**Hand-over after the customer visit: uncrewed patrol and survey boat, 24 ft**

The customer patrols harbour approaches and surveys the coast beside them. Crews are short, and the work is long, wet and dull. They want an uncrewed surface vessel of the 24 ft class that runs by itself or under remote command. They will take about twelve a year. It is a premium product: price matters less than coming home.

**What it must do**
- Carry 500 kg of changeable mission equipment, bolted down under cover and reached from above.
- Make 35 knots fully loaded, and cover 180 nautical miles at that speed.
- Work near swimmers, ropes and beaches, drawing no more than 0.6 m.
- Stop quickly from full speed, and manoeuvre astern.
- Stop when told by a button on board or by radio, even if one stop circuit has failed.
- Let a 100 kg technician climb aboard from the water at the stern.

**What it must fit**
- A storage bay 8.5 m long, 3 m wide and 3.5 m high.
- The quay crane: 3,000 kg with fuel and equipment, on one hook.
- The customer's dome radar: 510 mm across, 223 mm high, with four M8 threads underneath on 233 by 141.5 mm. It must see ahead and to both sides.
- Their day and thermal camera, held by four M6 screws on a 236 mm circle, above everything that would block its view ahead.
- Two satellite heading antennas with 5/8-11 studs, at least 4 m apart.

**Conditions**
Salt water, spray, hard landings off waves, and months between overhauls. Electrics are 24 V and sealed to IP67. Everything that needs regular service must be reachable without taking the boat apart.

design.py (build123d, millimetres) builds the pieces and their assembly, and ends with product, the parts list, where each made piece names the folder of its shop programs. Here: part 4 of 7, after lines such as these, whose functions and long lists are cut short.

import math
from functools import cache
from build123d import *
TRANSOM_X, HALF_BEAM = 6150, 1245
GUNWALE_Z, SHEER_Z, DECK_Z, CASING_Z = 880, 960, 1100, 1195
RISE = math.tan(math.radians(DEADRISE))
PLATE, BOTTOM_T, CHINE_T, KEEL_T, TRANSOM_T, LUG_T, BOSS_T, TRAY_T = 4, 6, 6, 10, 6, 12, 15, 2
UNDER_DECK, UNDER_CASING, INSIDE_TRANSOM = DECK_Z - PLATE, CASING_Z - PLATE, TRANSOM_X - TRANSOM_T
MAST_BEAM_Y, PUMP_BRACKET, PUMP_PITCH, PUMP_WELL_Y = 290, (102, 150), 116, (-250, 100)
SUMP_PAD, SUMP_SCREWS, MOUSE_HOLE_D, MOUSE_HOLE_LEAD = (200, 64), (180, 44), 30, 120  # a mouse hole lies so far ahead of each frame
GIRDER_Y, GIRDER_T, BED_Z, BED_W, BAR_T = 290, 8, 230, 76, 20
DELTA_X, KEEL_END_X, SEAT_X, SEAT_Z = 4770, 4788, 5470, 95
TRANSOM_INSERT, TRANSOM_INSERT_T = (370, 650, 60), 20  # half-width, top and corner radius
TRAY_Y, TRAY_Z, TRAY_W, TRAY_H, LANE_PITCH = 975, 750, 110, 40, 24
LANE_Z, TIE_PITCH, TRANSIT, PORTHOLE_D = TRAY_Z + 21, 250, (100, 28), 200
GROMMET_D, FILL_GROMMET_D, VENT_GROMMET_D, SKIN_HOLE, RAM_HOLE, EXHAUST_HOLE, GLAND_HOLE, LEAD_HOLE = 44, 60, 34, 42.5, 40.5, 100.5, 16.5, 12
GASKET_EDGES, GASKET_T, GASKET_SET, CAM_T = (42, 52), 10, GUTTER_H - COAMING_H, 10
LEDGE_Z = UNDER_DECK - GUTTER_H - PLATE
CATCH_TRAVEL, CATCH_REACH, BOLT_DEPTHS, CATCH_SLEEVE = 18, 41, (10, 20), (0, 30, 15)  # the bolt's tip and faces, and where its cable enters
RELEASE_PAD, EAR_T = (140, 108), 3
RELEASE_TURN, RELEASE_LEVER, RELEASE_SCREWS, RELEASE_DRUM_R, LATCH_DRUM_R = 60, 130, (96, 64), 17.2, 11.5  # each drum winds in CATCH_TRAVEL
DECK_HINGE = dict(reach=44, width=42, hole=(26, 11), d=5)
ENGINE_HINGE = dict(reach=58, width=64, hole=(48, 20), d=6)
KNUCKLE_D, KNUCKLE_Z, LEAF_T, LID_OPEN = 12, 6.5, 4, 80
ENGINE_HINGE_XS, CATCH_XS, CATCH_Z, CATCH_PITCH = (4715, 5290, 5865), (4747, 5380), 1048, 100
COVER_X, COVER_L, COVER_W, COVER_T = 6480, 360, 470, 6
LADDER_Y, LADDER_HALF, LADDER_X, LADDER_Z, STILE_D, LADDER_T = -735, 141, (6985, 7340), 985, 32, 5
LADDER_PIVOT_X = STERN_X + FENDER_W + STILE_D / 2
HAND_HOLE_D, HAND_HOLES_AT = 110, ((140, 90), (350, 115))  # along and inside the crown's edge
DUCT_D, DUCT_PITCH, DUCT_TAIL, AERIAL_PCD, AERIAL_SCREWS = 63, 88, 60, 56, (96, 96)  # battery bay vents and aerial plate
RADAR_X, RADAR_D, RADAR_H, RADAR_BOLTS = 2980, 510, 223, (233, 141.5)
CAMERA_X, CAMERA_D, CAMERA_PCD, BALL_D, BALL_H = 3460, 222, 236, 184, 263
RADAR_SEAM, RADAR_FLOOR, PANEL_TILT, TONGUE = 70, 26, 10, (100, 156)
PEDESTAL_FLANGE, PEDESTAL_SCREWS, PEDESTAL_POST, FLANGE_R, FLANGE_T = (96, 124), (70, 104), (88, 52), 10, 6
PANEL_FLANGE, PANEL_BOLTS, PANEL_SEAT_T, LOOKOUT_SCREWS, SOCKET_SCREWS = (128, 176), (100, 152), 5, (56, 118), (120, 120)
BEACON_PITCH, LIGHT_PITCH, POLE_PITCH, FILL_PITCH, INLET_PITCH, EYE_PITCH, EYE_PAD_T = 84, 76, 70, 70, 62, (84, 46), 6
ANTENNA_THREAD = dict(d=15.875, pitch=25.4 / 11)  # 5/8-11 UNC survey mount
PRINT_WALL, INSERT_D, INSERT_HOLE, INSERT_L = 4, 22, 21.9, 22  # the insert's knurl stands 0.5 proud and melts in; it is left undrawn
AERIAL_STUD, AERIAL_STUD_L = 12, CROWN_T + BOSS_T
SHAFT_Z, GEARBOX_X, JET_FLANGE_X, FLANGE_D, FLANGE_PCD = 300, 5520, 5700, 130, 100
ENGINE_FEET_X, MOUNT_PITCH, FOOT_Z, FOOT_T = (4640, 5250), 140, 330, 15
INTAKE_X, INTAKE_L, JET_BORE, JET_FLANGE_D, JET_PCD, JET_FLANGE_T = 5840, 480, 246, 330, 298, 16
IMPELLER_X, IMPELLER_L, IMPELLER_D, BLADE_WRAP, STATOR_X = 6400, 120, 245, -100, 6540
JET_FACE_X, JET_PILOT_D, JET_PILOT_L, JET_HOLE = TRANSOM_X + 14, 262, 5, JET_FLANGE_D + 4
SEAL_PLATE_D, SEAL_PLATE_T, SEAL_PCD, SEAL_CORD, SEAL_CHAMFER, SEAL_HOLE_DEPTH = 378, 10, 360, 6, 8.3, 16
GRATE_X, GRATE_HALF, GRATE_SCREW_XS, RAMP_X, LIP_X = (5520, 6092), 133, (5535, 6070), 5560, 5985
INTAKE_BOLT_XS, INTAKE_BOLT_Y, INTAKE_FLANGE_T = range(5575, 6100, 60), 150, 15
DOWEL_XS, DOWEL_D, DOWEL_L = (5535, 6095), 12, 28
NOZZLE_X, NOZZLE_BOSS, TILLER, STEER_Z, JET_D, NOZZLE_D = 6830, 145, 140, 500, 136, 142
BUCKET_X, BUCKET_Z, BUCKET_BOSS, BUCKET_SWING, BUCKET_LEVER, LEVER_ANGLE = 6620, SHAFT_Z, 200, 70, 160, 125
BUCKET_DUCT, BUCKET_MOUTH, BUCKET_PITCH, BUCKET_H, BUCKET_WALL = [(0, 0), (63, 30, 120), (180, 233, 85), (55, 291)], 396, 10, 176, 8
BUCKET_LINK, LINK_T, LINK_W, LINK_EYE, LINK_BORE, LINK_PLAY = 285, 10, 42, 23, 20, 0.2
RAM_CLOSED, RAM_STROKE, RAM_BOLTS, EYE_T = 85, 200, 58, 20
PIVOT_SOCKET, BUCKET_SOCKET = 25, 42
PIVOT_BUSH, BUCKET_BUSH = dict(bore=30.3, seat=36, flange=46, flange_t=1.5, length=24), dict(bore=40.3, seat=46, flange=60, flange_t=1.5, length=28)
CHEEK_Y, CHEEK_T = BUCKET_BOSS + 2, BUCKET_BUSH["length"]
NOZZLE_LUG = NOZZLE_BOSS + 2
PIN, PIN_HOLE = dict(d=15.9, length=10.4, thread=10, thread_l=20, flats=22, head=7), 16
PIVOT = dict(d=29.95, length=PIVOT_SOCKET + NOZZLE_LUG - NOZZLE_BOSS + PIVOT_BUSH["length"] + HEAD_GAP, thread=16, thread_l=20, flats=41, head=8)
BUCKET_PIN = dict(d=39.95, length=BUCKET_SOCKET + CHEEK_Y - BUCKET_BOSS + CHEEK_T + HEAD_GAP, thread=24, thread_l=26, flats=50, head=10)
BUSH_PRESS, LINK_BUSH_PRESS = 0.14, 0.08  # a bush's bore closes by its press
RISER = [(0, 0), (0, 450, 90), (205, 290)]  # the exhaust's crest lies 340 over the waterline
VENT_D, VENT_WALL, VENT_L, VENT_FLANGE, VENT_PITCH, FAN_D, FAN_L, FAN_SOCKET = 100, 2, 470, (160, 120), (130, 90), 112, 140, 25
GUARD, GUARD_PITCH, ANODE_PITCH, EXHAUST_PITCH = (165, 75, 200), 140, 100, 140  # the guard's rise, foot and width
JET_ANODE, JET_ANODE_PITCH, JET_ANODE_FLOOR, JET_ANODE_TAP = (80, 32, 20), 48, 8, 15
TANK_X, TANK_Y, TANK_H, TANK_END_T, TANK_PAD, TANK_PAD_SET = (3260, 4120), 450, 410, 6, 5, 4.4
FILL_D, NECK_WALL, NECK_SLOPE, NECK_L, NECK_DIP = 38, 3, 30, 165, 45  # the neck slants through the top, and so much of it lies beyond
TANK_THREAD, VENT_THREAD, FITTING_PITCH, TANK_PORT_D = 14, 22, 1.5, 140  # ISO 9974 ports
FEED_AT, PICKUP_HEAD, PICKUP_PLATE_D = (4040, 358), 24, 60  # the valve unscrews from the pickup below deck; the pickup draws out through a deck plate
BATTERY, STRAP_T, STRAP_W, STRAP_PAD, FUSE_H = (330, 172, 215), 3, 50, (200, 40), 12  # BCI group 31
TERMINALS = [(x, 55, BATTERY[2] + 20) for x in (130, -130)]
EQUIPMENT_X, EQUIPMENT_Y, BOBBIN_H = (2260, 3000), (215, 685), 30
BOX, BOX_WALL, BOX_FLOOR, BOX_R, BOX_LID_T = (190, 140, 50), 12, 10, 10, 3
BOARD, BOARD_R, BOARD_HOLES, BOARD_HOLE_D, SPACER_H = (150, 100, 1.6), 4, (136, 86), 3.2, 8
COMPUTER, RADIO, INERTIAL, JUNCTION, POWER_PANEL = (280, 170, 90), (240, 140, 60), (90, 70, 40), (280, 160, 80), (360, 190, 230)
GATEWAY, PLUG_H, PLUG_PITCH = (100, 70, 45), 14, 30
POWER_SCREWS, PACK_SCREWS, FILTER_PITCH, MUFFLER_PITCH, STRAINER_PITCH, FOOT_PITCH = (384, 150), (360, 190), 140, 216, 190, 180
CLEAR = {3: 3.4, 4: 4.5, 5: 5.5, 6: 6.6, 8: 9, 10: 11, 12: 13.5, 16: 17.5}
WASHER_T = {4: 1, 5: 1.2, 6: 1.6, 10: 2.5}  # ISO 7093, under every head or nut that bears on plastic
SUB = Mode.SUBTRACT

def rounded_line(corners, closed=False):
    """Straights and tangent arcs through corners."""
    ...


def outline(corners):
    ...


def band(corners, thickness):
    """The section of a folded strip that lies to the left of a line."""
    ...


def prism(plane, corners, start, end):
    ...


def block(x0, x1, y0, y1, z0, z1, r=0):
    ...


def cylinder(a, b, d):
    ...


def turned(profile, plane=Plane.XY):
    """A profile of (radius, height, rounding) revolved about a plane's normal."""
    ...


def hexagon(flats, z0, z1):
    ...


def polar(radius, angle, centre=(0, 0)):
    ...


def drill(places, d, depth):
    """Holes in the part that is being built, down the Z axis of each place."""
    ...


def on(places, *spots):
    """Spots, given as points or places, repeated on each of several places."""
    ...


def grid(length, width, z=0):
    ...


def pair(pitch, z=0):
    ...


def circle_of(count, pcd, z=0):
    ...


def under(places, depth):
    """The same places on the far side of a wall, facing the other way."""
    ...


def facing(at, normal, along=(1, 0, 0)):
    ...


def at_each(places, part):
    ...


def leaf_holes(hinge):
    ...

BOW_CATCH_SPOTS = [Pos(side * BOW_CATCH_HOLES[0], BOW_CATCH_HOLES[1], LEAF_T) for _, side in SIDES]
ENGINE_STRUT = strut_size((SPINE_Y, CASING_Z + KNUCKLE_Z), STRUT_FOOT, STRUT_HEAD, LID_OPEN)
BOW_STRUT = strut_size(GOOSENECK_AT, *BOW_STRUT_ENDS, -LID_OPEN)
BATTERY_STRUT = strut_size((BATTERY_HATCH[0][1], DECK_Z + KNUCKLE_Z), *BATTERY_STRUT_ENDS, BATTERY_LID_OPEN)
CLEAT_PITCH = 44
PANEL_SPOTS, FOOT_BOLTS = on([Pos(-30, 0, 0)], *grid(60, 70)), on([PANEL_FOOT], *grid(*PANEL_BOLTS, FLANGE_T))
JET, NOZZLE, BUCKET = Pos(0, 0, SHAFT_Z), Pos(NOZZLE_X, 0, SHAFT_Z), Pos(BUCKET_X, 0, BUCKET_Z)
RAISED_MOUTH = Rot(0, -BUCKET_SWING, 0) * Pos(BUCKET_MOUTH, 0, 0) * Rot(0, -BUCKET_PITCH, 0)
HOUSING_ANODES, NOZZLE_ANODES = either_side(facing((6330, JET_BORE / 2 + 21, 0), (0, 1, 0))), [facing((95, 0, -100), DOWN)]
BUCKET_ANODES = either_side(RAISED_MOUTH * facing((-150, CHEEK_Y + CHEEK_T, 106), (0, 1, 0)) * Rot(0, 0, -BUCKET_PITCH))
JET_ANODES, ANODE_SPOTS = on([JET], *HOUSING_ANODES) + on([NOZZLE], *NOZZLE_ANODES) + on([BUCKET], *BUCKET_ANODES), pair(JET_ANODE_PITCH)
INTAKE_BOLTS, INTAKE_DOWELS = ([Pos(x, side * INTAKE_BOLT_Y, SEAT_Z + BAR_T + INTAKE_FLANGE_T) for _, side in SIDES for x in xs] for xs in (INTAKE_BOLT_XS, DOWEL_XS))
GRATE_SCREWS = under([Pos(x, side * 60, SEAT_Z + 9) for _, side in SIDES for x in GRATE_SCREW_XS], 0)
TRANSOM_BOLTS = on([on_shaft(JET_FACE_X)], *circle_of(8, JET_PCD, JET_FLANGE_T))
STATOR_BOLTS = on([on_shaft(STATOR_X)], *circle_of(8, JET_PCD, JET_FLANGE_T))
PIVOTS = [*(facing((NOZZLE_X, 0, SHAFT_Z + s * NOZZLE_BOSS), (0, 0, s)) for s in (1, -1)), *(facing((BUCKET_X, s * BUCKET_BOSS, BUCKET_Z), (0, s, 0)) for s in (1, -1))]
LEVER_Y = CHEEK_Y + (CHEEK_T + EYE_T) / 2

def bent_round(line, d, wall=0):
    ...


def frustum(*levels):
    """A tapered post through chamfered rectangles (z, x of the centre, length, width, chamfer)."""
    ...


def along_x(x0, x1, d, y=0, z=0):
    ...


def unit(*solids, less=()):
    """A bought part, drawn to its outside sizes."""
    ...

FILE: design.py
def upright(x, y, z0, z1, d):
    return cylinder((x, y, z0), (x, y, z1), d)


def holes_at(places, d, depth):
    return [place * upright(0, 0, 1, -depth, d) for place in places]


# Where hoses and cables meet the engine, from the gearbox's flange
TURBO = Pos(-440, 330, 259) * Rot(0, 0, 25)
ENGINE_PORTS = dict(water=(-760, -215, 345), feed=(-960, 190, 300), spill=(-920, 190, 300), plus=(-620, 262, 30), minus=(-580, 262, 30), ecu=(-540, -300, 240),
                    clutch=(-110, 40, 262), suction=(-190, -168, 175), pressure=(-130, -168, 175), exhaust=(TURBO * Pos(RISER[-1][0], 0, RISER[-1][1])).position)


def engine_spigot(name, way, d):
    return cylinder(ENGINE_PORTS[name], Vector(ENGINE_PORTS[name]) - Vector(way), d)


def make_engine():
    feet = [x - GEARBOX_X for x in ENGINE_FEET_X]
    return unit(
        block(-1000, -430, -135, 135, -90, 255, 25), prism(Plane.YZ, [(-125, -90), (-100, -185, 25), (100, -185, 25), (125, -90)], -960, -500),  # block and sump
        block(-990, -440, -120, 120, 255, 385, 20), along_x(-432, -310, 370),  # head and flywheel housing
        along_x(-830, -470, 130, -190, 250), block(-780, -520, -190, -100, 225, 275), engine_spigot("water", (0, 0, 70), 32),  # heat exchanger
        block(-830, -600, 110, 330, 200, 370, 30), along_x(-590, -470, 170, 215, 330),  # charge cooler and air filter
        cylinder(TURBO.position - (0, 230, 0), TURBO.position + (0, 55, 0), 140), TURBO * bent_round(RISER, 100),  # turbocharger and water-cooled riser
        along_x(-1010, -900, 130, -180, 150), along_x(-660, -420, 100, 180, 30), engine_spigot("plus", (0, 50, 0), 14), engine_spigot("minus", (0, 50, 0), 14),  # alternator and starter
        block(-985, -895, 120, 230, 150, 270, 15), engine_spigot("feed", (0, 0, 40), 10), engine_spigot("spill", (0, 0, 40), 10),  # injection pump
        block(-640, -450, -320, -130, 60, 180, 10), engine_spigot("ecu", (0, 0, 70), 26), upright(-740, 180, -10, 150, 100),  # controller and oil filter
        block(feet[0] - 40, feet[0] + 40, -GIRDER_Y - 35, GIRDER_Y + 35, FOOT_Z - SHAFT_Z, FOOT_Z + FOOT_T - SHAFT_Z, 20),
        less=[along_x(-1010, -400, 60.1), along_x(-415, -300, 330), *(upright(feet[0], s * GIRDER_Y, 0, 60, CLEAR[16]) for s in (1, -1))])


def make_engine_cover():
    return unit(prism(Plane.YZ, [(-140, 385), (140, 385), (120, 455, 25), (-120, 455, 25)], -980, -450), *(block(-940, -560, y - 6, y + 6, 450, 461, 5) for y in range(-75, 76, 30)), upright(-505, 0, 450, 475, 55))


def make_crankshaft():
    return unit(turned([(0, -1050), (85, -1050), (85, -1015), (40, -1015), (40, -1000.2), (30, -1000.2), (30, -414.8), (155, -414.8), (155, -375), (0, -375)], Plane.YZ))


def make_torsional_coupling():
    return unit(turned([(0, -375), (130, -375), (130, -345), (50, -330), (20, -330), (20, -170.1), (12, -170.1), (12, -150), (0, -150)], Plane.YZ))


def make_gearbox():
    foot = ENGINE_FEET_X[1] - GEARBOX_X
    return unit(turned([(0, -310), (185, -310), (185, -295), (120, -240), (0, -240)], Plane.YZ), prism(Plane.YZ, [(-115, -110, 70), (115, -110, 70), (115, 190, 50), (-115, 190, 50)], -280, -40),
                along_x(-240, -70, 60, 40, 210), engine_spigot("clutch", (0, 0, 35), 18), block(foot - 38, foot + 38, -GIRDER_Y - 35, GIRDER_Y + 35, FOOT_Z - SHAFT_Z, FOOT_Z + FOOT_T - SHAFT_Z, 20),
                less=[along_x(-320, -30, 40.1), along_x(-170.2, -129.8, 150), *(upright(foot, s * GIRDER_Y, 0, 60, CLEAR[16]) for s in (1, -1))])


def make_hydraulic_pump():
    """On the gearbox's live take-off, which turns whenever the engine does."""
    return unit(block(-215, -105, -135, -115, 55, 135), along_x(-225, -95, 90, -168, 95), engine_spigot("suction", (0, 0, 45), 16), engine_spigot("pressure", (0, 0, 45), 16))


def flange_holes(x, d, depth):
    return holes_at(on([Plane.YZ.offset(x).location], *circle_of(4, FLANGE_PCD)), d, depth)


def make_gearbox_output():
    return unit(turned([(0, -149.9), (12.03, -149.9), (12.03, -170), (70, -170), (70, -130), (20, -130), (20, -18), (FLANGE_D / 2, -18), (FLANGE_D / 2, 0), (30, 0), (30, 3), (0, 3)], Plane.YZ), less=flange_holes(0, 10, 19))


def make_drive_shaft():
    length = JET_FLANGE_X - GEARBOX_X
    half = [(0, 4), (30.03, 4), (30.03, 0), (FLANGE_D / 2, 0), (FLANGE_D / 2, 10), (34, 10), (34, 45), (26, 52), (31, 58), (22, 66), (26, 72), (18, 80)]
    return unit(turned([*half, *((r, length - x) for r, x in half[::-1])], Plane.YZ), less=flange_holes(length, CLEAR[10], length + 1))


def make_engine_mount():
    return unit(block(-90, 90, -36, 36, 0, 6, 20), block(-46, 46, -33, 33, 6, 55, 12), block(-38, 38, -27, 27, 55, 66, 10), upright(0, 0, 66, 140, 16), less=holes_at(pair(MOUNT_PITCH, 6), CLEAR[12], 7))


# ---------------------------------------------------------------- bought: waterjet, on its shaft line

INTAKE_BASE, THRUST_X = SEAT_Z + BAR_T - SHAFT_Z, 5750


def on_jet(places):
    return [JET.inverse() * place for place in places]


def waterway(wall):
    """The duct from the mouth in the bottom up to the transom."""
    sections = ((INTAKE_X, INTAKE_BASE + wall / 2, 0, INTAKE_L, 50), (5955, -95, 27, 340, 90), (6045, -28, 60, 262, 112), (INSIDE_TRANSOM - 12 - wall / 2, 0, 90, JET_BORE, JET_BORE / 2 - 1))
    ring = lambda a, b, r: rounded_line([(a, b, r), (-a, b, r), (-a, -b, r), (a, -b, r)], closed=True)
    return Solid.make_loft([Pos(x, 0, z) * Rot(0, tilt, 0) * ring(length / 2 + wall, JET_BORE / 2 + wall, r + wall) for x, z, tilt, length, r in sections])


def intake_lip(half):
    """The wedge that parts the stream at the mouth's aft edge, and rises to the pump's bore."""
    foot, crest = INTAKE_BASE - BAR_T, INSIDE_TRANSOM - 10
    return prism(Plane.XZ, [(LIP_X, foot, 5), (crest, foot), (crest, 4 - JET_BORE / 2)], -half, half)


def make_jet_intake():
    return unit(waterway(8), block(GRATE_X[0] - 25, GRATE_X[1] + 25, -168, 168, INTAKE_BASE, INTAKE_BASE + INTAKE_FLANGE_T, 15), along_x(INSIDE_TRANSOM - 22, JET_FACE_X, JET_FLANGE_D),
                turned([(0, THRUST_X - 16), (58, THRUST_X - 16), (58, 5850), (40, 5885), (40, 5960), (0, 5960)], Plane.YZ), block(THRUST_X, 5850, -8, 8, -130, -40),
                less=[waterway(0) - intake_lip(GRATE_HALF), block(SEAT_X, TRANSOM_X, -200, 200, INTAKE_BASE - 50, INTAKE_BASE), along_x(INSIDE_TRANSOM - 13, JET_FACE_X, JET_BORE + 3),
                      along_x(JET_FACE_X - JET_PILOT_L - 0.5, JET_FACE_X, JET_PILOT_D), along_x(5720, 5980, 50), along_x(THRUST_X, THRUST_X + 36, 80), along_x(5820, 5850, 64),
                      *holes_at(on_jet(INTAKE_BOLTS), CLEAR[10], INTAKE_FLANGE_T + 1), *holes_at(on_jet(INTAKE_DOWELS), DOWEL_D, INTAKE_FLANGE_T + 1),
                      *holes_at(on_jet(TRANSOM_BOLTS), 10, 46), *holes_at(on_jet(GRATE_SCREWS), 6, 23)])


def make_intake_grate():
    """Fills the jet seat flush with the bottom: a ramp ahead, the lip's round nose aft, and the bars between."""
    foot, half, mouth = INTAKE_BASE - BAR_T, GRATE_HALF - 0.5, INTAKE_X - INTAKE_L / 2
    ramp = prism(Plane.XZ, [(RAMP_X - 30, foot - 1), (RAMP_X, foot, 60), (mouth, INTAKE_BASE), (mouth, INTAKE_BASE + 1), (GRATE_SCREW_XS[1], INTAKE_BASE + 1), (GRATE_SCREW_XS[1], foot - 1)], -JET_BORE / 2, JET_BORE / 2)
    way = ramp - [intake_lip(GRATE_HALF), *(block(*GRATE_X, y - 3, y + 3, foot + 2, INTAKE_BASE) for y in range(-80, 81, 40))]
    return unit(block(GRATE_X[0] + 0.5, GRATE_X[1] - 0.5, -half, half, foot, INTAKE_BASE, 20),
                less=[way, *holes_at(on_jet(GRATE_SCREWS), CLEAR[6], 12), *(screw * upright(0, 0, 0, 10, 11) for screw in on_jet(GRATE_SCREWS))])


def make_seal_plate():
    """Its chamfer squeezes the O-ring by 19 % onto the intake's rim and the transom, so that the hull's plating doesn't steer the pump."""
    r = JET_FLANGE_D / 2
    return unit(turned([(r + SEAL_CHAMFER, 0), (SEAL_PLATE_D / 2, 0), (SEAL_PLATE_D / 2, SEAL_PLATE_T), (r + 0.2, SEAL_PLATE_T), (r + 0.2, SEAL_CHAMFER - 0.2)]),
                less=holes_at(circle_of(8, SEAL_PCD, SEAL_PLATE_T), CLEAR[6], 11))


def make_transom_seal():
    return unit(Solid.make_torus((JET_FLANGE_D + SEAL_CORD) / 2, SEAL_CORD / 2))


def sleeve(bore, d, x0, x1):
    return unit(along_x(x0, x1, d), less=[along_x(x0 - 1, x1 + 1, bore)])


def make_thrust_bearing_cup():
    return sleeve(60.06, 80, THRUST_X, THRUST_X + 36)


def make_thrust_bearing_cone():
    return sleeve(40, 60, THRUST_X + 0.1, THRUST_X + 35.9)


def make_shaft_seal():
    return sleeve(40.1, 64, 5820, 5850)


def impeller_key(play=0, x0=IMPELLER_X + 20, x1=IMPELLER_X + 90):
    """DIN 6885 key 10 x 8 x 70."""
    return block(x0, x1, -5, 5, 12.5, 20.5 + play, 0 if play else 4.9)


def make_jet_shaft():
    nut = IMPELLER_X + IMPELLER_L - 1
    return unit(turned([(0, JET_FLANGE_X - 3), (30, JET_FLANGE_X - 3), (30, JET_FLANGE_X), (FLANGE_D / 2, JET_FLANGE_X), (FLANGE_D / 2, JET_FLANGE_X + 18), (20, JET_FLANGE_X + 18), (20, IMPELLER_X),
                        (17.49, IMPELLER_X), (17.49, nut - 1), (16.5, nut), (15, nut), (15, nut + 23), (12.5, nut + 25), (12.5, 6624), (11.5, 6625), (0, 6625)], Plane.YZ),
                less=[impeller_key(), *flange_holes(JET_FLANGE_X + 18, 10, 19)])


def make_impeller_key():
    return unit(impeller_key())


def make_impeller():
    """Left-handed, 374 pitch: turning anticlockwise as seen from astern, like the engine, it drives the water aft."""
    with BuildSketch(Plane.YZ.offset(IMPELLER_X + 8)) as section:
        Circle(IMPELLER_D / 2)
        add(outline([(25, -5), (130, -12), (130, 12), (25, 5)]), mode=Mode.INTERSECT)
    blade = Solid.extrude_linear_with_rotation(section.sketch.face(), (IMPELLER_X + 8, 0, 0), (IMPELLER_L - 16, 0, 0), BLADE_WRAP)
    return unit(turned([(0, IMPELLER_X), (32, IMPELLER_X), (64, IMPELLER_X + IMPELLER_L), (0, IMPELLER_X + IMPELLER_L)], Plane.YZ), *(blade.rotate(Axis.X, 90 * k + 20) for k in range(4)),
                less=[along_x(IMPELLER_X - 1, STATOR_X, 35), impeller_key(0.3, IMPELLER_X - 1, STATOR_X)])


def make_impeller_nut():
    return unit(hexagon(46, 0, 18), less=[upright(0, 0, -1, 19, 30)])


def anode_seats(places, depth):
    a, b = (size / 2 + 2 for size in JET_ANODE[:2])
    return at_each(places, block(-a, a, -b, b, -depth, 0, 10))


def anode_holes(places):
    return holes_at(on(places, *ANODE_SPOTS), 6, JET_ANODE_TAP)

def make_jet_anode():
    (length, width, high), screws = JET_ANODE, pair(JET_ANODE_PITCH, JET_ANODE_FLOOR)
    return unit(block(-length / 2, length / 2, -width / 2, width / 2, 0, high, 8), less=[*holes_at(screws, CLEAR[6], high), *at_each(screws, upright(0, 0, 0, high, 12))])


def make_impeller_housing():
    hatch = COVER_X - 150
    return unit(along_x(JET_FACE_X, STATOR_X, JET_BORE + 22), along_x(JET_FACE_X, JET_FACE_X + JET_FLANGE_T, JET_FLANGE_D), along_x(STATOR_X - 20, STATOR_X, JET_FLANGE_D),
                *anode_seats(HOUSING_ANODES, 16), along_x(JET_FACE_X - JET_PILOT_L, JET_FACE_X, JET_PILOT_D - 0.05),  # pilot
                upright(hatch, 0, 100, 165, 104), upright(hatch, 0, 165, 177, 124), block(hatch - 40, hatch + 40, -6, 6, 177, 195, 5),  # inspection hatch, under the square cover
                less=[along_x(TRANSOM_X, STATOR_X + 1, JET_BORE), along_x(IMPELLER_X - 10, STATOR_X + 1, JET_BORE + 8), upright(hatch, 0, 90, 165, 88),
                      *holes_at(on_jet(TRANSOM_BOLTS), CLEAR[10], 17), *holes_at(on_jet(STATOR_BOLTS), 10, 37), *anode_holes(HOUSING_ANODES)])


def make_wear_ring():
    return sleeve(JET_BORE, JET_BORE + 8, IMPELLER_X - 10, STATOR_X - 4)


def make_jet_stator():
    bore, lug, lug_t = JET_BORE / 2, NOZZLE_LUG, PIVOT_BUSH["length"]
    flow = [(bore, STATOR_X - 5), (bore, 6610, 150), (JET_D / 2, 6745, 80), (JET_D / 2, NOZZLE_X)]
    pivots = on_jet(PIVOTS)
    with BuildPart() as bowl:
        add(turned([(0, STATOR_X - 4), (bore + 3.95, STATOR_X - 4), (bore + 3.95, STATOR_X), (JET_FLANGE_D / 2, STATOR_X), (JET_FLANGE_D / 2, STATOR_X + JET_FLANGE_T), (bore + 9, STATOR_X + JET_FLANGE_T),
                    (bore + 9, 6612, 158), (75, 6747, 72), (75, NOZZLE_X - 5), (0, NOZZLE_X - 5)], Plane.YZ))
        add([block(6600, NOZZLE_X + 32, -32, 32, z, z + lug_t, 31) for z in (lug, -lug - lug_t)])
        add([block(6620, 6760, -12, 12, -lug - 2, lug + 2), cylinder(pivots[2].position, pivots[3].position, 80)])
        add(turned([(0, flow[0][1]), *flow, (0, NOZZLE_X)], Plane.YZ), mode=SUB)
        add(turned([(0, STATOR_X + 6), (64, STATOR_X + 6), (64, 6620, 120), (8, 6745), (0, 6745)], Plane.YZ))
        add([prism(Plane.XZ, [(STATOR_X + 10, 55), (STATOR_X + 10, bore + 3), (6590, bore + 3), (6660, 106), (6660, 35)], -3, 3).rotate(Axis.X, 360 * k / 7) for k in range(7)])
        add(along_x(STATOR_X, 6630, 40), mode=SUB)
        drill(on_jet(STATOR_BOLTS), CLEAR[10], JET_FLANGE_T)
        drill(on(pivots[:2], (0, 0, lug_t)), PIVOT_BUSH["seat"], lug_t - 1)
        drill(pivots[2:], round(BUCKET_PIN["d"]), BUCKET_SOCKET)
        drill(pivots[2:], BUCKET_PIN["thread"], BUCKET_SOCKET + BUCKET_PIN["thread_l"] + 3)
    return bowl.part


def make_water_bearing():
    return sleeve(25.1, 40, STATOR_X + 10, 6630)


def make_link_bush():
    return unit(upright(0, 0, 0, LINK_T, LINK_EYE + LINK_BUSH_PRESS), less=[upright(0, 0, -1, LINK_T + 1, LINK_BORE)])


def make_steering_nozzle():
    top, r = STEER_Z + EYE_T / 2 - SHAFT_Z, NOZZLE_D / 2
    return unit(turned([(0, -10), (106, -10), (106, 20, 40), (r + 10, 95, 100), (r + 7, 150), (0, 150)], Plane.YZ), upright(0, 0, -NOZZLE_BOSS, NOZZLE_BOSS, 54), *anode_seats(NOZZLE_ANODES, 26),
                block(45, 85, -18, 18, 60, top, 8), block(20, 55, -10, 10, 60, NOZZLE_BOSS - 5), prism(Plane.XY, [(45, -10, 6), (85, -10, 6), (85, 15, 6), (14, TILLER + 34, 15), (-36, TILLER + 4, 15)], top - EYE_T, top),
                less=[turned([(0, -30), (98, -30), (98, 18, 32), (r + 2, 93, 108), (r, 151), (0, 151)], Plane.YZ), upright(0, 0, -NOZZLE_BOSS, NOZZLE_BOSS, PIVOT["thread"]), *anode_holes(NOZZLE_ANODES),
                      *(upright(0, 0, s * NOZZLE_BOSS, s * (NOZZLE_BOSS - PIVOT_SOCKET), round(PIVOT["d"])) for s in (1, -1)), upright(0, TILLER, top - EYE_T - 1, top + 1, LINK_BORE)])


def make_reverse_bucket():
    """A split duct, closed above and below, on two arms; drawn raised."""
    inner, outer, lip, (x, _, z) = BUCKET_H / 2, BUCKET_H / 2 + BUCKET_WALL, BUCKET_DUCT[-1], RAISED_MOUTH.inverse().position
    wall = prism(Plane.XY, band(BUCKET_DUCT, -BUCKET_WALL), -outer, outer) & block(0, 400, 0, 400, -outer, outer)
    plates = [prism(Plane.XY, [(0, 0), (150, 0), (150, 250, 85), (lip[0], lip[1] + 4), (0, 240)], level, level + BUCKET_WALL) for level in (inner, -outer)]
    arm = prism(Plane.XZ, [(x, z - 36), (0, inner), (110, inner), (110, -outer), (170, -outer, 15), (185, 150, 50), (0, 170, 200), (x, z + 36)], -CHEEK_Y - CHEEK_T, -CHEEK_Y)
    half = wall.fuse(*plates, arm - prism(Plane.XY, BUCKET_DUCT, -inner, inner))
    eye = polar(BUCKET_LEVER, LEVER_ANGLE)
    lever = [polar(38, LEVER_ANGLE + 90), polar(38, LEVER_ANGLE - 90), (*polar(32, LEVER_ANGLE - 45, eye), 20), (*polar(32, LEVER_ANGLE + 45, eye), 20)]
    return unit(RAISED_MOUTH * half, RAISED_MOUTH * half.mirror(Plane.XZ), *(cylinder((0, s * CHEEK_Y, 0), (0, s * (CHEEK_Y + CHEEK_T), 0), 84) for s in (1, -1)), prism(Plane.XZ, lever, LEVER_Y - EYE_T, LEVER_Y),
                less=[cylinder((0, -300, 0), (0, 300, 0), BUCKET_BUSH["seat"]), cylinder((eye[0], -300, eye[1]), (eye[0], 0, eye[1]), LINK_BORE), *anode_holes(BUCKET_ANODES)])


RAM_BORE = (-73 - RAM_STROKE, -48)
RAM_PORTS = [(0, 46, z) for z in (RAM_BORE[0] + 11, RAM_BORE[1] - 8, RAM_BORE[0] - 32)]


def make_ram_barrel():
    cap, seat = RAM_BORE[0] - 15, -TRANSOM_INSERT_T
    return unit(block(-40, 40, -40, 40, seat - 16, seat, 8), upright(0, 0, seat, 28, 40), upright(0, 0, cap, seat, 56), upright(0, 0, cap - 34, cap, 44), *(cylinder((0, 18, z), (0, y, z), 16) for _, y, z in RAM_PORTS),
                less=[upright(0, 0, *RAM_BORE, 40), upright(0, 0, -60, 30, 25.06), *holes_at(grid(RAM_BOLTS, RAM_BOLTS, seat), 8, 17)])


def make_ram_rod():
    tail = RAM_BORE[0] - RAM_CLOSED
    return unit(along_x(tail, -28, 25, 0, -EYE_T / 2), along_x(tail, tail + 25, 39.94, 0, -EYE_T / 2), block(-34, 18, -17, 17, -EYE_T, 0, 8), less=[upright(0, 0, -EYE_T - 1, 1, LINK_BORE)])


# ---------------------------------------------------------------- bought: services

def ears(length, width, holes, d=CLEAR[6], thickness=EAR_T):
    return block(-length / 2, length / 2, -width / 2, width / 2, 0, thickness, min(10, width / 3)) - holes_at(holes, d, thickness + 1)


def plug_spot(size, k, row=0):
    """The tip of plug k on top of a sealed case."""
    return Vector((k - (size[0] // PLUG_PITCH - 2) / 2) * PLUG_PITCH, 50 * row, size[2] + PLUG_H)


def sealed_case(size, *more, rows=(0,), tapped=True):
    length, width, high = size
    plugs = [cylinder(spot, spot - Vector(0, 0, PLUG_H + 1), 18) for k in range(length // PLUG_PITCH - 1) for spot in (plug_spot(size, k, row) for row in rows)]
    return unit(block(-length / 2, length / 2, -width / 2, width / 2, 0, high, 8), *plugs, *more, less=holes_at(under(grid(length - 24, width - 24), 0), 5, 18) if tapped else ())


def make_perception_computer():
    return sealed_case(COMPUTER, *(block(-130, 130, s * y - 2, s * y + 2, 80, COMPUTER[2] + 10) for s in (1, -1) for y in range(26, 80, 12)))


def make_radio_unit():
    return sealed_case(RADIO, rows=(0, 1))


def make_inertial_unit():
    return sealed_case(INERTIAL)


def make_junction_box():
    return sealed_case(JUNCTION, ears(JUNCTION[0] + 48, 60, pair(JUNCTION[0] + 24, EAR_T)), rows=(-1, 0, 1), tapped=False)


def make_engine_gateway():
    return sealed_case(GATEWAY, ears(GATEWAY[0] + 48, 50, pair(GATEWAY[0] + 24, EAR_T)), tapped=False)


def make_aerial_plate():
    return unit(ears(116, 116, grid(*AERIAL_SCREWS, EAR_T), 5), *(place * upright(0, 0, -20, 20, 16) for place in circle_of(5, AERIAL_PCD)))


def make_power_panel():
    isolators = [solid for x in (-80, 80) for solid in (upright(x, 0, 220, 245, 66), block(x - 28, x + 28, -7, 7, 245, 265, 4))]
    return sealed_case(POWER_PANEL, ears(POWER_PANEL[0] + 48, 180, grid(*POWER_SCREWS, EAR_T)), *isolators, upright(*tuple(plug_spot(POWER_PANEL, 0))[:2], 220, POWER_PANEL[2] + PLUG_H, 12), rows=(-1, 1), tapped=False)


def make_battery():
    return unit(block(-BATTERY[0] / 2, BATTERY[0] / 2, -BATTERY[1] / 2, BATTERY[1] / 2, 0, BATTERY[2], 8), *(upright(x, y, z - 21, z, 18) for x, y, z in TERMINALS))


VALVE_PORTS = [(x, y, 215) for x in (-20, 20) for y in (-25, 25)] + [(-160, 0, 170), (-90, 0, 170), (0, 75, 205)]  # to the rams, suction, pressure, and the coils' plug


def make_hydraulic_pack():
    return unit(ears(390, 220, grid(*PACK_SCREWS, EAR_T)), block(-45, 45, -60, 60, 0, 200, 5), along_x(-190, -40, 140, 0, 80), along_x(40, 170, 95, 0, 80),  # valve block, tank and filter
                facing((VALVE_PORTS[0][0], -60, 120), (0, -1, 0)) * hexagon(22, 0, 35),  # port relief valve, in the line to the steering ram's cap end
                *(cylinder((x, -105, 170), (x, 105, 170), 38) for x in (-22, 22)), *(upright(x, y, z - 35, z, 16) for x, y, z in VALVE_PORTS))


def make_bilge_pump():
    return unit(Rot(0, 0, 90) * ears(140, 60, pair(PUMP_PITCH, EAR_T), 5), turned([(0, 0), (50, 0), (50, 35), (42, 40), (42, 130, 12), (0, 130)]), upright(0, -15, 120, 155, 25))


SUMP_PORTS = (115, 0, 33), (85, -15, 48)


def make_sump_pump():
    return unit(ears(*SUMP_PAD, grid(*SUMP_SCREWS, FLANGE_T), 5, FLANGE_T), along_x(-80, 80, 58, 0, 32), block(-80, -30, -27, 27, 3, 30, 6), *(along_x(70, x, d, y, z) for (x, y, z), d in zip(SUMP_PORTS, (25, 9))))


def make_bilge_fan():
    bore = VENT_D / 2
    return unit(turned([(bore, 0), (FAN_D / 2, 0), (FAN_D / 2, FAN_L), (bore - VENT_WALL, FAN_L), (bore - VENT_WALL, FAN_SOCKET), (bore, FAN_SOCKET)]), upright(0, 0, 45, 115, 48),
                *(Pos(0, 0, 80) * Rot(0, 0, 72 * k) * Rot(35, 0, 0) * block(15, bore + 1, -1, 1, -14, 14) for k in range(5)))


def make_duct_spigot():
    return unit(Rot(0, 0, 90) * ears(104, 76, pair(DUCT_PITCH, EAR_T), 5), upright(0, 0, -DUCT_TAIL / 2, DUCT_TAIL, DUCT_D), less=[upright(0, 0, -DUCT_TAIL, DUCT_TAIL + 1, DUCT_D - 5)])


def make_mast_vent():
    """A clamshell that opens downward."""
    return unit(ears(104, 90, pair(DUCT_PITCH, EAR_T), 5), upright(0, 0, -DUCT_TAIL / 2, 0, DUCT_D), prism(Plane.YZ, [(-42, 1), (60, 1), (60, 46), (-42, 46, 36)], -36, 36),
                less=[upright(0, 0, -DUCT_TAIL, 5, DUCT_D - 5), prism(Plane.YZ, [(-39, EAR_T), (61, EAR_T), (61, 43), (-39, 43, 33)], -33, 33)])


def make_terminal_fuse():
    return unit(block(-22, 22, -16, 16, -18, FUSE_H, 6), less=[upright(0, 0, -19, 0, 18)])


EARTH_TAIL = (0, -40, 5)


def make_earth_lug():
    return unit(ears(16, 20, [Pos(0, 0, EAR_T)]), block(-4, 4, -18, -8, 0, EAR_T), cylinder((0, -14, 5), EARTH_TAIL, 9))


def make_sea_strainer():
    return unit(ears(215, 60, pair(STRAINER_PITCH, EAR_T)), turned([(0, 0), (65, 0), (72, 160), (80, 160), (80, 185, 6), (0, 185)]), *(upright(0, y, 180, 220, 32) for y in (-42, 42)))


def make_fuel_filter():
    return unit(ears(165, 60, pair(FILTER_PITCH, EAR_T)), turned([(0, 0), (30, 0), (48, 50), (48, 190), (56, 190), (56, 230, 5), (0, 230)]), *(upright(x, 0, 225, 255, 10) for x in (-30, 30)))


def make_muffler():
    return unit(Rot(0, 0, 90) * ears(236, 120, pair(MUFFLER_PITCH, EAR_T)), block(-55, 55, -60, 60, 0, 45), Pos(0, 0, 115) * turned([(0, -160), (50, -160), (50, -115), (95, -105, 20), (95, 105, 20), (50, 115), (50, 150), (0, 150)], Plane.YZ),
                less=[along_x(-161, 151, 92, 0, 115), along_x(-90, 90, 176, 0, 115)])


def make_exhaust_outlet():
    return unit(upright(0, 0, 0, 12, 170), upright(0, 0, -55, 45, 100), less=[upright(0, 0, -60, 50, 92), *holes_at(pair(EXHAUST_PITCH, 12), CLEAR[8], 13)])


FIRE_SWITCH = (45, 0, 415)


def make_extinguisher():
    """The engine bay's 4.1 m3 need 2.9 kg; the rest covers what is lost by the air slots, which lie at its very top."""
    return unit(Rot(0, 0, 90) * ears(205, 60, pair(FOOT_PITCH, EAR_T)), turned([(0, 0), (70, 0), (70, 370, 50), (16, 390), (16, 445), (0, 445)]), cylinder((0, 0, FIRE_SWITCH[2]), FIRE_SWITCH, 20))


def make_anode():
    return unit(block(-70, 70, -32, 32, 0, 12, 20), block(-36, 36, -30, 30, 12, 30, 10), less=holes_at(pair(ANODE_PITCH, 12), CLEAR[8], 13))


def make_skin_fitting():
    return unit(turned([(13, -50), (21, -50), (21, 0), (33, 0), (30, 5), (13, 5)]))


OUTLET_TAIL = 70


def make_bilge_outlet():
    barbs = [corner for z in range(-OUTLET_TAIL, -40, 10) for corner in ((12, z), (13, z + 9))]
    return unit(turned([(10, -OUTLET_TAIL), *barbs, (12, -40), (12, -30), (21, -30), (21, 0), (33, 0), (30, 5), (10, 5)]))


def make_drain_plug():
    return unit(turned([(0, -40), (21, -40), (21, 0), (33, 0), (30, 5), (0, 5)]), hexagon(22, 5, 16))


def make_depth_sounder():
    return unit(turned([(0, -60), (21, -60), (21, 0), (38, 0), (34, 6), (0, 6)]))


def make_hull_nut():
    return unit(hexagon(55, 0, 14), less=[upright(0, 0, -1, 15, 42)])


SEACOCK_TAIL = Vector(0, 0, 105) + Vector(0, -RISE, 1).normalized() * 60


def make_seacock():
    return unit(hexagon(55, 0, 22), upright(0, 0, 20, 115, 54), cylinder((0, 0, 100), SEACOCK_TAIL, 32), cylinder((0, 0, 80), (42, 0, 80), 16), block(38, 43, -10, 10, 70, 170),
                less=[upright(0, 0, -1, 50, 42), upright(0, 0, 40, 106, 26), cylinder((0, 0, 100), SEACOCK_TAIL * 1.001, 25)])


def make_hose_elbow():
    return unit(upright(0, 0, -BOSS_T, 0, TANK_THREAD), hexagon(22, 0, 40), along_x(0, 50, 10, 0, 30))


def make_vent_elbow():
    return unit(upright(0, 0, -BOSS_T, 0, VENT_THREAD), hexagon(27, 0, 44), along_x(0, 50, 16, 0, 30), less=[upright(0, 0, -BOSS_T - 1, 38, 14), along_x(0, 51, 12, 0, 30)])


VALVE_PLUG, SENDER_PLUG = (32, 0, 65), (40, 0, 30)


def make_fuel_pickup():
    return unit(hexagon(22, 0, PICKUP_HEAD), upright(0, 0, -BOSS_T, 0, TANK_THREAD), upright(0, 0, 10 - TANK_H, 0, 10),
                less=[upright(0, 0, PICKUP_HEAD - BOSS_T - 3, PICKUP_HEAD, TANK_THREAD), upright(0, 0, -TANK_H, PICKUP_HEAD, 8)])


def make_fuel_valve():
    return unit(make_hose_elbow(), upright(0, 0, 40, 85, 36), cylinder((0, 0, VALVE_PLUG[2]), VALVE_PLUG, 16))


def make_level_sender():
    return unit(upright(0, 0, -BOSS_T, 0, VENT_THREAD), hexagon(32, 0, 14), upright(0, 0, 14, 42, 46), cylinder((0, 0, SENDER_PLUG[2]), SENDER_PLUG, 14))


def make_cable_transit():
    a, b = (size / 2 for size in TRANSIT)
    return unit(block(-a - 6, a + 6, -b - 6, b + 6, 0, 6, 8), block(-a, a, -b, b, -PLATE, 0, 6), less=[upright((k - 1.5) * LANE_PITCH, 0, -10, 10, 18) for k in range(4)])


def grommet(d, bore):
    return unit(turned([(bore / 2, -8), (d / 2, -8), (d / 2, 0), (d / 2 + 10, 0), (d / 2 + 10, 5), (bore / 2, 5)]))


def make_hose_grommet():
    return grommet(GROMMET_D, 33)


def make_fill_grommet():
    return grommet(FILL_GROMMET_D, 49)


def make_vent_grommet():
    return grommet(VENT_GROMMET_D, 23)


def screw_hatch(d, depth, grip):
    r = d / 2
    return unit(turned([(0, -depth), (r - 0.5, -depth), (r - 0.5, 0), (r + 18, 0), (r + 16, 6), (r - 8, 6), (r - 8, 9), (0, 9)]), block(-0.45 * r, 0.45 * r, -7, 7, 9, 9 + grip, 6))


def make_inspection_hatch():
    return screw_hatch(PORTHOLE_D, 12, 15)


def make_hand_hole_cover():
    return screw_hatch(HAND_HOLE_D, 4, 8)


def make_pickup_plate():
    return screw_hatch(PICKUP_PLATE_D, 8, 4)


def make_tank_port():
    return screw_hatch(TANK_PORT_D, 12, 15)


def make_shock_mount():
    return unit(upright(0, 0, 0, BOBBIN_H, 40), upright(0, 0, -16, 0, 8), less=[upright(0, 0, BOBBIN_H - 18, BOBBIN_H + 1, 8)])


def make_board_spacer():
    return unit(hexagon(5.5, 0, SPACER_H), upright(0, 0, -5, 0, 3), less=[upright(0, 0, 2, SPACER_H + 1, 3)])


def make_panel_socket():
    return unit(upright(0, 0, -BOX_WALL, 0, 16), hexagon(20, 0, 5), upright(0, 0, 5, 20, 13))


def strut_eye(x, way):
    return [upright(x, 0, 0.2, 0.2 + LINK_T, 28), block(*sorted((x + way * 9, x + way * 34)), -7, 7, 0.2, 0.2 + LINK_T), along_x(*sorted((x + way * 22, x + way * 40)), 18, 0, 14)]


def strut_tube(length, stroke):
    end = 65 + stroke
    return unit(*strut_eye(0, 1), along_x(36, end + 30, 23, 0, 14), less=[upright(0, 0, -1, 12, PIN_HOLE), along_x(45, end, 19, 0, 14), along_x(50, length, 10.1, 0, 14)])


def strut_rod(length):
    return unit(*strut_eye(length, -1), along_x(55, length - 30, 10, 0, 14), along_x(50, 65, 18.9, 0, 14), less=[upright(length, 0, -1, 12, PIN_HOLE)])


def make_strut_tube():
    return strut_tube(*ENGINE_STRUT)


def make_strut_rod():
    return strut_rod(ENGINE_STRUT[0])


def make_bow_strut_tube():
    return strut_tube(*BOW_STRUT)


def make_bow_strut_rod():
    return strut_rod(BOW_STRUT[0])


def make_battery_strut_tube():
    return strut_tube(*BATTERY_STRUT)


def make_battery_strut_rod():
    return strut_rod(BATTERY_STRUT[0])


def bolt_way():
    near, far = BOLT_DEPTHS[0] - 0.1, BOLT_DEPTHS[1] + 0.1
    return [block(-12.1, 12.1, -20, 0, near, far), block(-20.1, 20.1, -4, 4 + CATCH_TRAVEL, near, far)]


def make_catch_body():
    return unit(block(-62, 62, -16, 30, 0, 30, 5), less=[*bolt_way(), *holes_at(under(pair(CATCH_PITCH), 0), 10, 20)])


def make_bow_catch_body():
    return unit(block(-26, 26, -16, 30, 0, 26, 5), block(-38, 38, -16, 68, 0, LEAF_T, 8), less=[*bolt_way(), *holes_at(BOW_CATCH_SPOTS, CLEAR[6], LEAF_T + 1)])


def make_catch_bolt():
    """Its tip tapers at 14 degrees, to find its way behind a lid that isn't quite home."""
    near, far = BOLT_DEPTHS
    return unit(prism(Plane.YZ, [(0, near), (0, far), (4 - CATCH_REACH, far), (-CATCH_REACH, far - 1), (-CATCH_REACH, near + 1), (4 - CATCH_REACH, near)], -12, 12), block(-20, 20, -4, 4, near, far))


RELEASE_WIRES, LATCH_WIRES = [(0, -RELEASE_DRUM_R, z) for z in (10, 20)], [(0, LATCH_DRUM_R, z) for z in (-30, -38)]


def make_release_base():
    return unit(ears(116, 84, grid(*RELEASE_SCREWS, EAR_T), CLEAR[6]), upright(0, 0, 0, 36, 12), upright(0, 0, 34.2, 38, 20), block(30, 38, -25, -9, 0, 27),
                less=[along_x(29, 39, 5, y, z) for _, y, z in RELEASE_WIRES])


def make_release_lever():
    return unit(upright(0, 0, EAR_T + 0.1, 34, 2 * RELEASE_DRUM_R), block(-RELEASE_LEVER - 10, 0, -10, 10, 26, 34, 8), less=[upright(0, 0, 0, 35, 12.1)])


# ---------------------------------------------------------------- bought: deck hardware

def hinge_leaf(hinge, fixed):
    half, knuckle = hinge["width"] / 2, lambda y0, y1, d=KNUCKLE_D: cylinder((0, y0, KNUCKLE_Z), (0, y1, KNUCKLE_Z), d)
    spans = ((-half, -half / 2), (half / 2, half)) if fixed else ((0.1 - half / 2, half / 2 - 0.1),)
    return unit(prism(Plane.XY, [(7, -half), (hinge["reach"], -half, 8), (hinge["reach"], half, 8), (7, half)], 0, LEAF_T), *(knuckle(*span) for span in spans), *(block(2, 8, *span, 0, LEAF_T) for span in spans),
                *([knuckle(-half, half, 6)] if fixed else []), less=[*holes_at(leaf_holes(hinge), CLEAR[hinge["d"]], 5), *([] if fixed else [knuckle(-half, half, 6.06)])])


def make_deck_hinge_leaf():
    return hinge_leaf(DECK_HINGE, True)


def make_deck_hinge_flap():
    return hinge_leaf(DECK_HINGE, False)


def make_engine_hinge_leaf():
    return hinge_leaf(ENGINE_HINGE, True)


def make_engine_hinge_flap():
    return hinge_leaf(ENGINE_HINGE, False)


def make_latch_body():
    return unit(turned([(7.05, -22.8), (20, -22.8), (20, -10), (38, -7), (38, -PLATE), (30, -PLATE), (30, 4), (20.1, 4), (20.1, -3), (7.05, -3)]))


def make_bow_latch_body():
    return unit(make_latch_body(), block(-36, -15, 4, 19, -22.8, -17), block(-36, -30, 4, 19, -45, -17), less=[along_x(-37, -29, 5, y, z) for _, y, z in LATCH_WIRES])


def make_latch_bezel():
    return unit(turned([(30, 0), (41, 0), (41, 2), (36, 5), (30, 5)]))


def key_slot():
    return block(-4, 4, -15, 15, -1, 4, 3)


def make_latch_cam():
    """The tongue's ramps draw the lid down onto its gasket."""
    top, reach, half, ramp = LEDGE_Z - DECK_Z, 82, 17, 7
    return unit(upright(0, 0, -2.9, 3, 40), upright(0, 0, top - 6, 0, 14), prism(Plane.YZ, [(-half, top - CAM_T), (half, top - CAM_T), (half, top - ramp), (3, top), (-3, top), (-half, top - ramp)], -12, reach),
                less=[key_slot(), prism(Plane.XZ, [(reach - 10, top), (reach, top - 5), (reach, top)], -14, 14)])


def make_bow_latch_cam():
    return unit(upright(0, 0, -2.9, 3, 40), upright(0, 0, -30, 0, 14), upright(0, 0, -45, -23, 2 * LATCH_DRUM_R), less=[key_slot()])


def make_cleat():
    horn = turned([(0, -75), (5, -75, 3), (10, -25), (10, 25), (5, 75, 3), (0, 75)], Plane((0, 0, 38), x_dir=(0, 0, 1), z_dir=(1, 0, 0)))
    return unit(horn, *(spot * turned([(0, 0), (14, 0), (9, 10), (7.5, 38), (0, 38)]) for spot in pair(CLEAT_PITCH)), less=holes_at(under(pair(CLEAT_PITCH), 0), 8, 19))


def make_bow_eye():
    return unit(block(-58, 58, -36, 36, 0, EYE_PAD_T, 10), bent_round([(-38, 2), (-38, 62, 26), (38, 62, 26), (38, 2)], 16), less=holes_at(grid(*EYE_PITCH, EYE_PAD_T), CLEAR[10], EYE_PAD_T + 1))


def make_bow_socket():
    return unit(ears(150, 150, grid(*SOCKET_SCREWS, EAR_T), 5), upright(0, 0, -30, 14, 70), upright(0, 0, 14, 24, 44))


def make_deck_fill():
    return unit(upright(0, 0, 0, EAR_T, 90), upright(0, 0, -36, 7, 50), less=[*holes_at(pair(FILL_PITCH, EAR_T), 5, 4), upright(0, 0, -40, -5, FILL_D), block(-3, 3, -16, 16, 4, 8)])

FILL_TAIL, BREATHER_TAIL = Vector(85, 0, -75), Vector(60, 42, -50)


def make_fill_elbow():
    tail = lambda tip, d, past=1: cylinder((0, 0, tip.Z), (tip.X * past, tip.Y * past, tip.Z), d)
    return unit(turned([(0, -98), (30, -98, 12), (30, -16), (0, -16)]), tail(FILL_TAIL, FILL_D), tail(BREATHER_TAIL, 16), Pos(FILL_TAIL) * along_x(-8, -3, FILL_D + 2),
                less=[upright(0, 0, -36, -15, 50), upright(0, 0, -92, -30, FILL_D), tail(FILL_TAIL, FILL_D - 6, 1.01), tail(BREATHER_TAIL, 12, 1.01)])


def make_deck_gland():
    return unit(turned([(4, -10), (8, -10), (8, 0), (20, 0), (18, 8), (11, 12), (10, 24), (4, 24)]))


def make_gland_blank():
    return unit(turned([(0, 0), (4, 0), (4, 24), (10, 24), (10, 30, 4), (0, 30)]))


def make_shore_inlet():
    return unit(upright(0, 0, 0, EAR_T, 78), upright(0, 0, 0, 26, 50), upright(0, 0, -35, 0, 36), less=holes_at(pair(INLET_PITCH, EAR_T), 5, 4))


def station_box():
    return unit(ears(100, 50, pair(BEACON_PITCH, EAR_T), 5), block(-36, 36, -34, 34, 0, 62, 12))


def make_stop_station():
    return station_box()


def make_start_station():
    return station_box()


def make_stop_button():
    return unit(turned([(0, 62), (9, 62), (9, 70), (16, 70), (16, 80, 6), (0, 82)]))


def make_start_button():
    return unit(turned([(0, 62), (15, 62), (15, 72, 4), (0, 73)]))


TREAD_XS = [LADDER_X[0] - LADDER_PIVOT_X + 14 + 27 * k for k in range(3)]


def make_ladder():
    """Three telescopic steps, drawn closed"""
    stile = LADDER_HALF - 18
    tangs = [block(-45, 15, *sorted((s * (LADDER_HALF - 0.2), s * (LADDER_HALF - 0.2 - LINK_T))), -14, 14) for s in (1, -1)]
    return unit(*(along_x(x - 14, -28, d, s * stile) for s in (1, -1) for x, d in zip(TREAD_XS, (STILE_D - 10, STILE_D - 5, STILE_D))), *tangs, *(cylinder((x, -stile, 0), (x, stile, 0), 16) for x in TREAD_XS),
                less=[cylinder((0, -200, 0), (0, 200, 0), PIN_HOLE)])


def make_ladder_tread():
    drop = LADDER_Z - SHEER_Z
    return unit(block(-11, 11, -103, 103, -drop, drop, 4), less=[cylinder((0, -110, 0), (0, 110, 0), 16)])


# ---------------------------------------------------------------- bought: sensors, antennas and lights

def make_radar_base():
    r = RADAR_D / 2
    return unit(turned([(0, 0), (r - 70, 0), (r - 5, 25, 30), (r, RADAR_SEAM), (r - 6, RADAR_SEAM), (r - 40, RADAR_FLOOR), (0, RADAR_FLOOR)]), less=holes_at(under(grid(*RADAR_BOLTS), 0), 8, 20))


def make_radome():
    r = RADAR_D / 2
    return unit(turned([(r - 4, RADAR_SEAM), (r + 2, RADAR_SEAM), (r - 15, RADAR_H - 20, 75), (60, RADAR_H, 500), (0, RADAR_H), (0, RADAR_H - 5), (60, RADAR_H - 5, 500), (r - 20, RADAR_H - 25, 70)]))


def make_radar_motor():
    return unit(turned([(15.05, RADAR_FLOOR), (70, RADAR_FLOOR), (70, 32), (52, 32), (52, 70), (15.05, 70)]))


def make_radar_transceiver():
    return unit(block(80, 175, -85, 85, RADAR_FLOOR, 62, 8), *(block(86, 169, y - 2, y + 2, 60, 72) for y in range(-70, 71, 20)))


def make_radar_antenna():
    return unit(upright(0, 0, RADAR_FLOOR + 0.2, 75, 30), upright(0, 0, 70.1, 84, 110), block(-22, 22, -205, 205, 84, 165, 10))


def make_camera_riser():
    r = CAMERA_D / 2
    return unit(turned([(0, 0), (r + 15, 0), (r + 15, 6), (r - 6, 6), (r - 6, 48), (0, 48)]), less=holes_at(circle_of(4, CAMERA_PCD, 6), CLEAR[6], 7))


def make_camera_base():
    r = CAMERA_D / 2
    return unit(turned([(0, 48), (r - 6, 48), (r - 4, 95), (60, 95), (60, 60), (0, 60)]))


def make_pan_motor():
    return unit(upright(0, 0, 60, 95, 120), less=[upright(0, 0, 59, 96, 60.1)])


def make_tilt_motor():
    return unit(cylinder((0, 60, 0), (0, 76, 0), 70), less=[cylinder((0, 59, 0), (0, 77, 0), 30.1)])


def make_camera_yoke():
    r, ball = CAMERA_D / 2, BALL_D / 2
    return unit(turned([(0, 60.2), (30, 60.2), (30, 95.2), (r - 3, 95.2), (r - 4, 125, 30), (ball - 2, 170, 120), (ball + 3, BALL_H + ball + 3, ball), (0, BALL_H + ball + 3)]),
                less=[block(-130, 130, -60, 60, BALL_H - 60, 400), cylinder((0, -60, BALL_H), (0, 60, BALL_H), BALL_D + 6), cylinder((0, -76, BALL_H), (0, 76, BALL_H), 70)])


CAMERA_WINDOWS = ((-24, 44), (26, 36))


def make_camera_ball():
    ball = Solid.make_sphere(BALL_D / 2) & block(-76, 100, -59.8, 59.8, -100, 100)
    return unit(ball, cylinder((0, -75, 0), (0, 75, 0), 30), less=[along_x(-80, -72, d, y) for y, d in CAMERA_WINDOWS] + [block(-80, -72, -10, 20, -6, 6)])


def make_camera_window():
    return unit(*(along_x(-75, -72, d, y) for y, d in CAMERA_WINDOWS), block(-75, -72, -10, 20, -6, 6))


def make_lookout_camera():
    return unit(upright(0, 0, 0, EAR_T, 150), turned([(0, 0), (54, 0), (50, 40, 10), (24, 50), (24, 80), (0, 80)]), prism(Plane.YZ, [(-40, 75, 10), (40, 75, 10), (40, 140, 10), (-40, 140, 10)], -52, 52),
                block(-64, 54, -43, 43, 138, 144, 6), less=[*holes_at(grid(*LOOKOUT_SCREWS, EAR_T), 5, 4), along_x(-60, -46, 44, 0, 106)])


def make_satellite_panel():
    return unit(frustum((0, 0, 230, 200, 12), (24, 0, 299, 266, 6), (36, 0, 299, 266, 6)), less=holes_at(under(PANEL_SPOTS, 0), 5, 14))


def make_heading_antenna():
    return unit(turned([(0, -20), (ANTENNA_THREAD["d"] / 2, -20), (ANTENNA_THREAD["d"] / 2, 0), (24, 0), (30, 14), (80, 24), (80, 40, 10), (40, 60, 80), (0, 60)]))


def make_antenna_insert():
    return unit(upright(0, 0, -INSERT_L, 0, INSERT_D), less=[upright(0, 0, -INSERT_L - 1, 1, ANTENNA_THREAD["d"])])


def make_whip_base():
    return unit(turned([(0, -AERIAL_STUD_L), (AERIAL_STUD / 2, -AERIAL_STUD_L), (AERIAL_STUD / 2, 0), (38, 0), (38, 8, 3), (15, 14), (14, 36), (0, 36)]))


def make_whip():
    return unit(turned([(0, 36), (12, 36), (10, 360, 6), (0, 360)]))


def make_stub_antenna():
    return unit(turned([(0, -AERIAL_STUD_L), (AERIAL_STUD / 2, -AERIAL_STUD_L), (AERIAL_STUD / 2, 0), (19, 0), (17, 78, 6), (0, 78)]))


def make_patch_antenna():
    return unit(block(-42, 42, -42, 42, 0, 16, 12))


def make_patch_cap():
    return unit(block(-22, 22, -22, 22, 16, 24, 4))


POLE_TOP = Vector(-98, 0, 385)


def make_light_pole():
    return unit(Rot(0, 0, 90) * ears(92, 46, pair(POLE_PITCH, EAR_T), 5), block(-20, 20, -16, 16, 0, 26, 6), cylinder((0, 0, 14), POLE_TOP, 19), upright(POLE_TOP.X, 0, POLE_TOP.Z - 8, POLE_TOP.Z + 8, 44))


def make_pole_lamp():
    return unit(Pos(POLE_TOP) * turned([(0, 8), (28, 8), (24, 68, 14), (0, 68)]))


def make_beacon():
    return unit(ears(98, 24, pair(BEACON_PITCH, EAR_T), 5), turned([(0, 0), (37, 0), (35, 52, 24), (0, 52)]))


def make_horn():
    return unit(Rot(0, 0, 90) * ears(98, 24, pair(BEACON_PITCH, EAR_T), 5), upright(0, 0, 0, 50, 50), turned([(0, 0), (10, 0), (13, 35), (27, 58), (0, 50)], Plane((0, 0, 62), z_dir=(1, 0, 0))), upright(0, 0, 50, 80, 34))


def make_navigation_light():
    return unit(ears(92, 30, pair(LIGHT_PITCH, EAR_T), 5), block(-31, 31, -36, 36, 0, 48, 14))


def lens():
    return unit(turned([(0, 48), (22, 48), (20, 64, 12), (0, 64)]))


def make_red_lens():
    return lens()


def make_green_lens():
    return lens()


def make_white_lens():
    return lens()


def make_stern_camera():
    return unit(ears(92, 30, pair(LIGHT_PITCH, EAR_T), 5), Rot(-90, 0, 0) * Rot(0, 0, -90) * frustum((-45, 32, 64, 64, 10), (15, 32, 64, 64, 10), (85, 12, 24, 22, 5)), less=[upright(0, -14, 58, 70, 32)])


def make_side_camera():
    return unit(ears(92, 24, pair(LIGHT_PITCH, EAR_T), 5), block(-18, 18, -18, 18, 0, 85, 8))


# ---------------------------------------------------------------- bought: fasteners, A4 stainless

def hex_bolt(d, length):
    flats, head = {6: (10, 4), 8: (13, 5.3), 10: (16, 6.4), 12: (18, 7.5)}[d]
    return unit(upright(0, 0, -length, 0, d), hexagon(flats, 0, head))


def cap_screw(d, length):
    return unit(upright(0, 0, -length, 0, d), upright(0, 0, 0, d, {3: 5.5, 6: 10, 10: 16}[d]), less=[hexagon(0.8 * d, 0.45 * d, d + 1)])


def button_screw(d, length):
    head_d, head = {5: (9.5, 2.75), 6: (10.5, 3.3), 8: (14, 4.4), 10: (17.5, 5.5)}[d]
    return unit(turned([(0, -length), (d / 2, -length), (d / 2, 0), (head_d / 2, 0), (head_d / 2, 0.2 * head), (0.4 * head_d, 0.65 * head), (0.22 * head_d, head), (0, head)]), less=[hexagon(0.6 * d, 0.35 * head, head + 1)])


def tapping_screw(length):
    return unit(turned([(0, -length), (0.4, -length), (2.1, 3.4 - length), (2.1, 0), (4, 0), (4, 2), (2.6, 3.5), (0, 3.5)]), less=[hexagon(3, 1.5, 4)])


def nut(d):
    flats, hex_h, high = {5: (8, 4.7, 6.2), 6: (10, 5.2, 7), 8: (13, 6.8, 9.2), 10: (16, 8.4, 11.4), 16: (24, 14.8, 14.8)}[d]
    return unit(hexagon(flats, 0, hex_h), upright(0, 0, 0, high, 0.9 * flats), less=[upright(0, 0, -1, high + 1, d)])


def washer(d):
    return unit(upright(0, 0, 0, WASHER_T[d], 3 * d), less=[upright(0, 0, -1, 3, {4: 4.3, 5: 5.3, 6: 6.4, 10: 10.5}[d])])
